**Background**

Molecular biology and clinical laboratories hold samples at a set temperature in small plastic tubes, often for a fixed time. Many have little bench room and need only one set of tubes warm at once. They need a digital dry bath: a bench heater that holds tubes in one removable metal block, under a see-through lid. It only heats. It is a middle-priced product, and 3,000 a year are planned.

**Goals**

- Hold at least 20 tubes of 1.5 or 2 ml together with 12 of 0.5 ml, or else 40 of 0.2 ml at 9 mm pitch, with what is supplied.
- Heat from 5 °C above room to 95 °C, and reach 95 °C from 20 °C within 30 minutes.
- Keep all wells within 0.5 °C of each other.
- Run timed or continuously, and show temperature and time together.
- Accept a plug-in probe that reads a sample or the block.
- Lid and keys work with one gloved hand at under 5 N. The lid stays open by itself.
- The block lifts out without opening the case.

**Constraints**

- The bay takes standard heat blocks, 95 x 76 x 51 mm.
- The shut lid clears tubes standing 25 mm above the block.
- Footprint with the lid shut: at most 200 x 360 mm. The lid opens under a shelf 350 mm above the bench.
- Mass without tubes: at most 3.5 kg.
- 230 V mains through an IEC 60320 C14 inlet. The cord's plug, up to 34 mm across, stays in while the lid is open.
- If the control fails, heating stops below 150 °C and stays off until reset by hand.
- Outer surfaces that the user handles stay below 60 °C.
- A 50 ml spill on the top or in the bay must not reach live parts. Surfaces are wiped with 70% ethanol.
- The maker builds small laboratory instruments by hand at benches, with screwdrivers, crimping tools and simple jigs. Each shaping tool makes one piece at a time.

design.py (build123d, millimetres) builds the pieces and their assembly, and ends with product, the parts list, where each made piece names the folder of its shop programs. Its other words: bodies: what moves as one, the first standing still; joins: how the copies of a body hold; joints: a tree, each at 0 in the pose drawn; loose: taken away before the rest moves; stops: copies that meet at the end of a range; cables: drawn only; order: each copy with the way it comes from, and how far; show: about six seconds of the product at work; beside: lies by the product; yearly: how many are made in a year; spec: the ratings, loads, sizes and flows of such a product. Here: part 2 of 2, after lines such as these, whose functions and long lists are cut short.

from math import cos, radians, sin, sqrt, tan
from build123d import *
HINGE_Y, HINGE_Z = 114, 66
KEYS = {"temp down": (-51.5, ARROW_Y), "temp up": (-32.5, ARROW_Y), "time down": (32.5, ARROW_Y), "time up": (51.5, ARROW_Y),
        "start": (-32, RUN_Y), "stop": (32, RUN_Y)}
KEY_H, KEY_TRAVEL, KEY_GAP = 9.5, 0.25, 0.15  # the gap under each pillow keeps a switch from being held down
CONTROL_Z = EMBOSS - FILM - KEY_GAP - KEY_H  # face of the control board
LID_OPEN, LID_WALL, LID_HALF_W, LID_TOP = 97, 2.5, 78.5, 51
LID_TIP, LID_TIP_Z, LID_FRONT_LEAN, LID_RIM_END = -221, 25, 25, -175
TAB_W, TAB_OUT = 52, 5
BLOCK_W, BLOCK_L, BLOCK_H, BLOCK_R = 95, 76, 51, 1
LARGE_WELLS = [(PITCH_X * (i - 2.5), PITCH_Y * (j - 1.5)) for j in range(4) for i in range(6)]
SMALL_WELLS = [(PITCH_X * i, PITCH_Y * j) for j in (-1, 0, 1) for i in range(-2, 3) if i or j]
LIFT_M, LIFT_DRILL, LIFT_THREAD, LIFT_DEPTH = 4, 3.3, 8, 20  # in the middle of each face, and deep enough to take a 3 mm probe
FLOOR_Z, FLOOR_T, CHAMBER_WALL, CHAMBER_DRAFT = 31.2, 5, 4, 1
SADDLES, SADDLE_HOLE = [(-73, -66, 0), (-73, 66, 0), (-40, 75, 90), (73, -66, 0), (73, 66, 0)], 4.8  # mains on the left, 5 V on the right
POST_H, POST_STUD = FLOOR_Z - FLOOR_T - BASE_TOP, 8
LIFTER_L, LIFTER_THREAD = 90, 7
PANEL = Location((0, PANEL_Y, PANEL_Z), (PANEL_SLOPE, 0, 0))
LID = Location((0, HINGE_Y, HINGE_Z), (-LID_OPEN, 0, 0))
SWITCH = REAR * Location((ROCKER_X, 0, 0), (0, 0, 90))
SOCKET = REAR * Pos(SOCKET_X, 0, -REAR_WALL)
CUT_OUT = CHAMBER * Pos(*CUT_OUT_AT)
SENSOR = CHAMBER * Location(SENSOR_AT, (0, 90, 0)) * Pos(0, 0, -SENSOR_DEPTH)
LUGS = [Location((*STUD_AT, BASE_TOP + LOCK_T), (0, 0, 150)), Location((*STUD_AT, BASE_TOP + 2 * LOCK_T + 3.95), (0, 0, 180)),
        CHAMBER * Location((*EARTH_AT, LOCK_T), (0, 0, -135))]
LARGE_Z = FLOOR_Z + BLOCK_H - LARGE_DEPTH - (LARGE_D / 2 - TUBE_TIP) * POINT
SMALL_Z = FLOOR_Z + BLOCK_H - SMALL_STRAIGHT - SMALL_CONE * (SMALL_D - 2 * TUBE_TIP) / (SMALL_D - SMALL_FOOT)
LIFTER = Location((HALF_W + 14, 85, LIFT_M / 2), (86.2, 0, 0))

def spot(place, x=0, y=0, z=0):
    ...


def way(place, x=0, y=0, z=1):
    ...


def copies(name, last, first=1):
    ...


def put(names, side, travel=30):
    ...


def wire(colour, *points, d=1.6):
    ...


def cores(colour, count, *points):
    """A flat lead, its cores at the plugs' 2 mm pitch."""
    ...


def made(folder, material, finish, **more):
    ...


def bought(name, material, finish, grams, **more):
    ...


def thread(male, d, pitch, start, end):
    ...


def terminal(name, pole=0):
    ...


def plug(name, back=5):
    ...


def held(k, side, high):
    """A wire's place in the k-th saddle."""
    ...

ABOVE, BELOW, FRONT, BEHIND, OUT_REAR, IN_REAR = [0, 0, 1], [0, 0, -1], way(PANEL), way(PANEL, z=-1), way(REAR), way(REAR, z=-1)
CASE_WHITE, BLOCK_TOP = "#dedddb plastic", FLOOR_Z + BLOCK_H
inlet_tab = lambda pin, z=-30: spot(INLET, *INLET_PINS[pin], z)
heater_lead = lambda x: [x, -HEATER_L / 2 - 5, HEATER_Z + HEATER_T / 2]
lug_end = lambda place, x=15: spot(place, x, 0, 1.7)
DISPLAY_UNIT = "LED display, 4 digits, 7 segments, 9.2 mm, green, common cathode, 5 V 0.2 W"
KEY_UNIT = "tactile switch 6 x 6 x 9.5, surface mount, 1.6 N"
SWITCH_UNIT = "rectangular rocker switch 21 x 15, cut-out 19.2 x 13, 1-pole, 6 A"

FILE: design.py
SOCKET_UNIT = "GX aviation connector, 12 mm panel socket, 3 pins, 125 V, 5 A"
TAB_AT = spot(LID, 0, LID_TIP - TAB_OUT / 2, LID_TIP_Z + 1)

product = {
    "name": "Digital dry bath with one block",
    "yearly": 3000,
    "pieces": {
        "Housing": made("housing", "PC-ABS V0", CASE_WHITE),
        "Bezel": made("bezel", "PC-ABS V0", CASE_WHITE),
        "Overlay": made("overlay", "PET", "#e6e6e6 plastic", flexible=True),
        "Pane": made("pane", "PET", "clear"),
        "Deck insert": made("deck_insert", "PBT-GF30 V0", CASE_WHITE),
        "Gasket": made("gasket", "foam", "grey foam"),  # closed-cell silicone sponge, good to 200 C, drawn at its free thickness
        "Lid": made("lid", "PC", "#0a8cff clear"),
        "Base": made("base", "steel DC01", "#858a8d paint"),
        "Block": made("block", "aluminium 6061-T6", "aluminium"),
        "Probe bar": made("probe_bar", "aluminium 6061-T6", "aluminium"),
        "Chamber": made("chamber", "aluminium A380", "aluminium"),
        "Clamp plate": made("clamp_plate", "galvanised steel DX51D", "zinc steel"),
        "Wall insulation": made("wall_insulation", "felt", "white felt"),  # all mats are glass-fibre felt, good to 500 C, on silicone adhesive
        "Floor insulation": made("floor_insulation", "felt", "white felt"),
        "Heater insulation": made("heater_insulation", "felt", "white felt"),
        "Control board": made("control_board", "FR4", "green plastic"),
        "Power board": made("power_board", "FR4", "green plastic"),
        "Lifter rod": made("lifter_rod", "stainless steel 304", "stainless steel 304",
                           threads=[thread(True, LIFT_M, 0.7, (0, 0, a), (0, 0, b)) for a, b in ((0, LIFTER_THREAD), (LIFTER_L, LIFTER_L - LIFTER_THREAD))]),
        "Lifter knob": bought("ball knob DIN 319 C16, M4, black", "phenolic plastic", "black plastic", 3,
                              threads=[thread(False, LIFT_M, 0.7, (0, 0, 0), (0, 0, LIFTER_THREAD))]),
        "Heater": bought("mica heating plate 230 V 110 W, 114 x 62", "mica", "grey", 25),
        "Thermal cut-out": bought("bimetal disc thermostat, 130 C, opens when hot, manual reset, 10 A", "phenolic", "black plastic", 6),
        "Thermistor": bought("NTC thermistor 10k 0.5% in a sheath 2.5 x 25", "stainless steel 304", "stainless steel 304", 0.6),
        "Post": bought("male-female hexagon standoff M4 x 20 + 8, 7 across flats, PPS", "PPS-GF40", "brown plastic", 1.3,
                       threads=[thread(False, 4, 0.7, (0, 0, 0), (0, 0, 10)), thread(True, 4, 0.7, (0, 0, POST_H), (0, 0, POST_H + POST_STUD))]),
        "Spacer": bought("aluminium round spacer M3 x 5, plain, outside 6", "aluminium", "plain aluminium", 0.27),
        "Wire saddle": bought("push-in wire saddle 8 x 8, for a 4.8 hole, V0", "pa66", "white plastic", 0.2),
        "Display": bought(DISPLAY_UNIT, "epoxy", "#0f4d44 plastic", 3),
        "Display LED digits": bought(DISPLAY_UNIT, "epoxy", "#7dff7a plastic", 0.012),
        "Light pipe": bought("light pipe 2.8 x 7.5, headed, green", "PC", "#0f4d44 plastic", 0.04),
        "Key switch": bought(KEY_UNIT, "pa6", "black plastic", 0.25),
        "Key button": bought(KEY_UNIT, "pom", "grey plastic", 0.09),
        "Mains inlet": bought("IEC appliance inlet C14, 10 A, with fuse, snap-in, 2 mm panel, fuse link 5 x 20 T1 A", "pa6", "black plastic", 17),
        "Mains switch": bought(SWITCH_UNIT, "pa66", "black plastic", 2.8),
        "Rocker": bought(SWITCH_UNIT, "pa66", "black plastic", 0.9),
        "Probe socket": bought(SOCKET_UNIT, "zinc alloy, nickel plated", "nickel", 6, threads=[thread(True, 12, 1, (0, 0, 0), (0, 0, 9.5))]),
        "Socket nut": bought(SOCKET_UNIT, "brass, nickel plated", "nickel", 1, threads=[thread(False, 12, 1, (0, 0, 2), (0, 0, 4))]),
        "Earth terminal": bought("crimp ring terminal M4, 0.5-1.5 mm2", "copper, tinned", "tin", 0.6),
        "Foot": bought("self-adhesive rubber foot 16 x 5, 4 kg", "rubber", "black rubber", 1),
        "Large tube": bought("microtube 1.5 ml with snap cap", "PP", "translucent white", 1, prop=True),
        "Small tube": bought("microtube 0.5 ml with snap cap", "PP", "#7fd0f5 plastic", 0.5, prop=True),
        "Toothed washer": bought("toothed lock washer M4, DIN 6798 A", "spring steel", "zinc steel", 0.15),
        "Earth stud": {"bought": "ISO7045 M4x12"},
        "Earth nut": {"bought": "ISO4032 M4"},
        "Standoff": {"bought": "STANDOFF M3x12"},
        "Lug screw": {"bought": "ISO7045 M4x6"},
        "Short screw": {"bought": "ISO7045 M3x6"},
        "Heater screw": {"bought": "ISO7045 M3x12"},
        "Post screw": {"bought": "ISO7045 M4x8"},
        "Case screw": {"bought": "TAPPING 3.5x9.5"},
        "Boss screw": {"bought": "TAPPING 2.9x9.5"},
        "Board screw": {"bought": "TAPPING 2.2x6.5"},
    },
    "bodies": {
        "frame": ["Base-1"],
        "lid": ["Lid-1"],
        "block": ["Block-1", *copies("Large tube", 24, 2), *copies("Small tube", 14, 2)],
        "large tube": ["Large tube-1"],
        "small tube": ["Small tube-1"],
        "rocker": ["Rocker-1"],
        **{f"{name} key": [f"Key button-{k}"] for k, name in enumerate(KEYS, 1)},
    },
    "joins": [
        ["Overlay-1", "Bezel-1", "glue"], ["Light pipe-1", "Bezel-1", "glue"], ["Floor insulation-1", "Base-1", "glue"],
        ["Heater insulation-1", "Clamp plate-1", "glue"],
        *[[mat, "Chamber-1", "glue"] for mat in copies("Wall insulation", 4)],
        *[[name, "Base-1", "glue"] for name in copies("Foot", 4)],
        *[[name, "Base-1", "press"] for name in copies("Standoff", 4)],
        *[[name, "Control board-1", "solder"] for name in (*copies("Display", 2), *copies("Key switch", 6))],
        *[[name, "Overlay-1", "glue"] for name in copies("Pane", 2)],
        ["Deck insert-1", "Housing-1", "glue"], ["Gasket-1", "Deck insert-1", "glue"],
        ["Thermistor-1", "Chamber-1", "glue"],  # potted in heat-conducting silicone
        ["Probe bar-1", "Chamber-1", "rests"],
        *[[name, "Base-1", "snap"] for name in copies("Wire saddle", len(SADDLES))],
        *[[f"Display LED digits-{k}", f"Display-{k}", "glue"] for k in (1, 2)],  # the digits are cast into the bought display
        ["Lifter knob-1", "Lifter rod-1", "glue"],  # thread locker
        ["Mains inlet-1", "Housing-1", "snap"], ["Mains switch-1", "Housing-1", "snap"], ["Lid-1", "Housing-1", "snap"],
        *[[tube, "Block-1", "rests"] for tube in (*copies("Large tube", 24, 2), *copies("Small tube", 14, 2))],
    ],
    "joints": [
        # Only its weight holds the lid, open or shut; a firm pull unsnaps its ears for cleaning
        {"name": "lid", "type": "hinge", "on": "frame", "moves": "lid", "at": [0, HINGE_Y, HINGE_Z], "axis": [1, 0, 0], "range": [0, LID_OPEN]},
        {"name": "block", "type": "slide", "on": "frame", "moves": "block", "at": [0, 0, FLOOR_Z], "axis": ABOVE, "range": [0, 250], "loose": True},
        {"name": "large tube", "type": "slide", "on": "block", "moves": "large tube", "at": [*LARGE_WELLS[0], LARGE_Z], "axis": ABOVE, "range": [0, 35], "loose": True},
        {"name": "small tube", "type": "slide", "on": "block", "moves": "small tube", "at": [*SMALL_WELLS[0], SMALL_Z], "axis": ABOVE, "range": [0, 35], "loose": True},
        {"name": "rocker", "type": "hinge", "on": "frame", "moves": "rocker", "at": spot(SWITCH, z=1), "axis": way(SWITCH, 0, 1, 0), "range": [-20, 0]},
        *[{"name": f"{name} key", "type": "slide", "on": "frame", "moves": f"{name} key", "at": spot(PANEL, *at), "axis": BEHIND, "range": [0, KEY_TRAVEL]}
          for name, at in KEYS.items()],
    ],
    "stops": [{"joint": "lid", "at": 0, "between": ["Lid-1", "Housing-1"]}, {"joint": "lid", "at": LID_OPEN, "between": ["Lid-1", "Housing-1"]}],
    "cables": [  # their plugs and insulated receptacles (flag type on the cut-out) are left out
        # The mains leads are long enough to come out through the ports, where inlet and switch are wired before they snap in
        wire("brown", inlet_tab("live"), inlet_tab("live", -48), (-36, 92, 52), spot(SWITCH, 0, 0, -36), spot(SWITCH, 0, 0, -18)),
        wire("brown", spot(SWITCH, 7, 0, -18), spot(SWITCH, 7, 0, -34), (-72, 90, 46), (-76, 82, 20), held(2, -2, 6), (-75, 0, 12), held(1, -2, 6),
             (-68, -78, 17), (-44, -77, 22), terminal("mains", -1)),
        wire("blue", inlet_tab("neutral"), inlet_tab("neutral", -48), (-34, 88, 32), (-50, 99, 24), (-70, 95, 24), (-72, 80, 13), held(2, 0, 3), (-73, 0, 9), held(1, 0, 3),
             (-64, -76, 12), (-40, -75, 16), (-31, -77, 22), terminal("mains", 1)),
        wire("green", inlet_tab("earth"), inlet_tab("earth", -48), (0, 82, 48), (24, 90, 50), (28, 106, 34), (-2, 104, 24), lug_end(LUGS[0], 24), lug_end(LUGS[0])),
        wire("green", lug_end(LUGS[1]), (-20, 80, 12), held(3, 0, 5), (-64, 75, 12), held(2, 2, 6), (-71, 0, 12), held(1, 2, 6), (-62, -74, 28), lug_end(LUGS[2], 21), lug_end(LUGS[2])),
        wire("white", terminal("heater", -1), (-38, -134, 26), (-44, -124, 42), (-32, -88, 46), (-8, -76, 48), spot(CUT_OUT, -6, 0, 17)),
        wire("white", spot(CUT_OUT, 6, 0, 17), (6, -74, 47), (4, -77, 34), (0, -73, 21), (-14, -48, 23), heater_lead(-14), d=1.4),
        wire("white", heater_lead(-20), (-20, -48, 23), (-18, -74, 22), (-18, -81, 40), (-24, -120, 39), (-30, -134, 26), terminal("heater", 1), d=1.4),
        # The 5 V leads run in glass sleeving, and reach the panel while the housing lies on its right side next to the base
        *cores("grey", 4, terminal("control"), (46, -106, 34), (58, -108, 50), (44, -100, 62), (4, -100, 62), plug("supply", 24), plug("supply")),
        *cores("black", 2, spot(SENSOR, z=25), (72, -6, 28), (74, -44, 13), held(4, 0, 3), (73, -82, 18), (68, -90, 56), (14, -96, 64), plug("sensor", 24), plug("sensor")),
        *cores("black", 3, spot(SOCKET, z=-9), spot(SOCKET, z=-22), (72, 96, 44), (74, 82, 18), held(5, 0, 6), (73, 0, 12), held(4, 0, 6),
               (72, -80, 24), (66, -84, 58), (24, -92, 66), plug("probe", 24), plug("probe")),
    ],
    "beside": ["Lifter rod-1", "Lifter knob-1"],
    "order": [
        put("Base-1", ABOVE),
        put(copies("Standoff", 4), BELOW),
        put(copies("Foot", 4), BELOW),
        put(copies("Wire saddle", len(SADDLES)), ABOVE),
        put("Floor insulation-1", ABOVE),
        {"group": "heater unit", "steps": [
            put("Chamber-1", ABOVE), put("Heater-1", BELOW), put(copies("Spacer", 4), BELOW),
            {"group": "clamp", "steps": [put("Clamp plate-1", BELOW), put("Heater insulation-1", ABOVE)]},
            put("@clamp", BELOW), put(copies("Heater screw", 4), BELOW), put(copies("Post", 4), BELOW), put("Thermistor-1", way(SENSOR)),
            put(["Thermal cut-out-1", "Toothed washer-3"], ABOVE, 60), put("Earth terminal-3", ABOVE, 60),
            put([*copies("Short screw", 6, 5), "Lug screw-1"], ABOVE, 60),
            put(copies("Wall insulation", 4), ABOVE, 60)]},
        put("@heater unit", ABOVE), put(copies("Post screw", 4), BELOW),
        put("Power board-1", ABOVE), put(copies("Short screw", 4), ABOVE),
        put("Earth stud-1", BELOW),
        *[put(f"{name}-{k}", ABOVE, 80) for k in (1, 2) for name in ("Toothed washer", "Earth terminal", "Earth nut")],
        {"group": "control board", "steps": [
            put("Control board-1", FRONT),
            *[put([f"Display-{k}", f"Display LED digits-{k}"], FRONT) for k in (1, 2)],
            *[put([f"Key switch-{k}", f"Key button-{k}"], FRONT) for k in range(1, 7)]]},
        {"group": "panel", "steps": [put("Bezel-1", FRONT), put("@control board", BEHIND, 50), put(copies("Board screw", 4), BEHIND, 50),
                                     put("Light pipe-1", FRONT), put(copies("Pane", 2), FRONT), put("Overlay-1", FRONT)]},
        {"group": "top", "steps": [
            put("Housing-1", ABOVE), put("Deck insert-1", ABOVE), put(copies("Boss screw", 4), BELOW), put("Gasket-1", BELOW),
            put("@panel", FRONT, 60), put(copies("Boss screw", 7, 5), BEHIND, 15),
            put("Probe socket-1", IN_REAR, 15), put("Socket nut-1", OUT_REAR)]},
        put("@top", ABOVE, 90), put(copies("Case screw", 4), BELOW),
        put("Mains inlet-1", OUT_REAR, 50), put(["Mains switch-1", "Rocker-1"], OUT_REAR),
        put("Lid-1", [0, 1, 0], 40),
        put("Probe bar-1", ABOVE, 60), put("Block-1", ABOVE, 60), put(copies("Small tube", 14), ABOVE, 40), put(copies("Large tube", 24), ABOVE, 45),
        put("Lifter rod-1", ABOVE), put("Lifter knob-1", way(LIFTER)),
    ],
    "show": [
        {"move": {"large tube": 35}, "seconds": 0.6}, {"move": {"large tube": 0}, "seconds": 0.6},
        {"move": {"lid": LID_OPEN}, "seconds": 1.5},
        {"move": {"start key": KEY_TRAVEL}, "seconds": 0.2}, {"move": {"start key": 0}, "seconds": 0.2},
        {"light": True, "seconds": 1.4},
        {"move": {"lid": 0}, "seconds": 1.5},
    ],
    "spec": {
        "volts": 230, "watts": 110, "grams": 2800, "hot": {"Heater-1": 140}, "range_c": [25, 105],
        "mates": [["Block-1", "heat block"], ["Chamber-1", "block bay"], ["Block-1", "tube 1.5 hole"], ["Block-1", "tube 2 hole"],
                  ["Block-1", "tube 0.5 hole"], ["Block-1", "tube 0.2 hole"], ["Block-1", "pitch 9"]],
        "wetted": ["Large tube-1", "Small tube-1"], "meets": ["water", "ethanol"],
        "acts": [
            {"act": "plug in cord", "mate": "IEC 60320 C13 cord", "from": 0, "to": 16, "hold": "Housing-1",
             "by": ["the connector's spring contacts"], "curve": [[0, 0], [3, 10], [6, 35], [15, 28], [16, 45]], "source": "estimated from the usual 20 to 50 N"},
            {"act": "switch on", "joint": "rocker", "from": -20, "to": 0, "grip": "Rocker-1", "at": spot(SWITCH, 5, 0, 2.3), "hold": "Housing-1",
             "by": ["the bought switch's toggle spring"], "curve": [[-20, 0], [-17, 15], [-10, 0], [-4, -8], [0, 15]], "source": "estimated, the usual 3 N at 5 mm from the pivot"},
            {"act": "open lid", "joint": "lid", "from": LID_OPEN, "to": 0, "grip": "Lid-1", "at": TAB_AT, "hold": "Housing-1",
             "by": [["Lid-1", "Housing-1"]], "curve": [[97, 0.85], [67, 0.6], [37, 0.2], [21, 0], [0, -0.35]], "source": "worked"},
            {"act": "screw in lifter", "mate": "block lifter M4", "from": 0, "to": 360 * 9, "hold": "Block-1",
             "by": ["the M4 thread"], "curve": [[0, 2], [3200, 4], [3240, 200]], "source": "estimated, finger-tight"},
            {"act": "lift block", "joint": "block", "from": 0, "to": 55, "grip": "Block-1", "at": [0, 2 - BLOCK_L / 2, BLOCK_TOP - 3], "hold": "Housing-1",
             "by": [["Block-1", "Chamber-1"]], "curve": [[0, 7], [55, 7]], "source": "worked"},
            {"act": "tube from hole", "joint": "large tube", "from": 0, "to": 35, "grip": "Large tube-1", "at": [*LARGE_WELLS[0], LARGE_Z + 38], "hold": "Block-1",
             "by": [["Large tube-1", "Block-1"]], "curve": [[0, 0.02], [35, 0.01]], "source": "worked"},
            {"act": "close lid", "joint": "lid", "from": 0, "to": LID_OPEN, "grip": "Lid-1", "at": TAB_AT, "hold": "Housing-1",
             "by": [["Lid-1", "Housing-1"]], "curve": [[0, 0.35], [21, 0], [37, -0.2], [67, -0.6], [97, -0.85]], "source": "worked"},
            # The finger presses the pillow, which gives by KEY_GAP before it meets the button
            {"act": "key press", "joint": "start key", "from": 0, "to": KEY_TRAVEL, "grip": "Key button-5", "at": spot(PANEL, *KEYS["start"], CONTROL_Z + KEY_H), "hold": "Housing-1",
             "by": ["the bought switch's snap dome", "the embossed film"], "curve": [[0, 1.1], [0.15, 3.4], [0.22, 3], [0.25, 3.3]], "source": "worked"},
        ],
    },
}
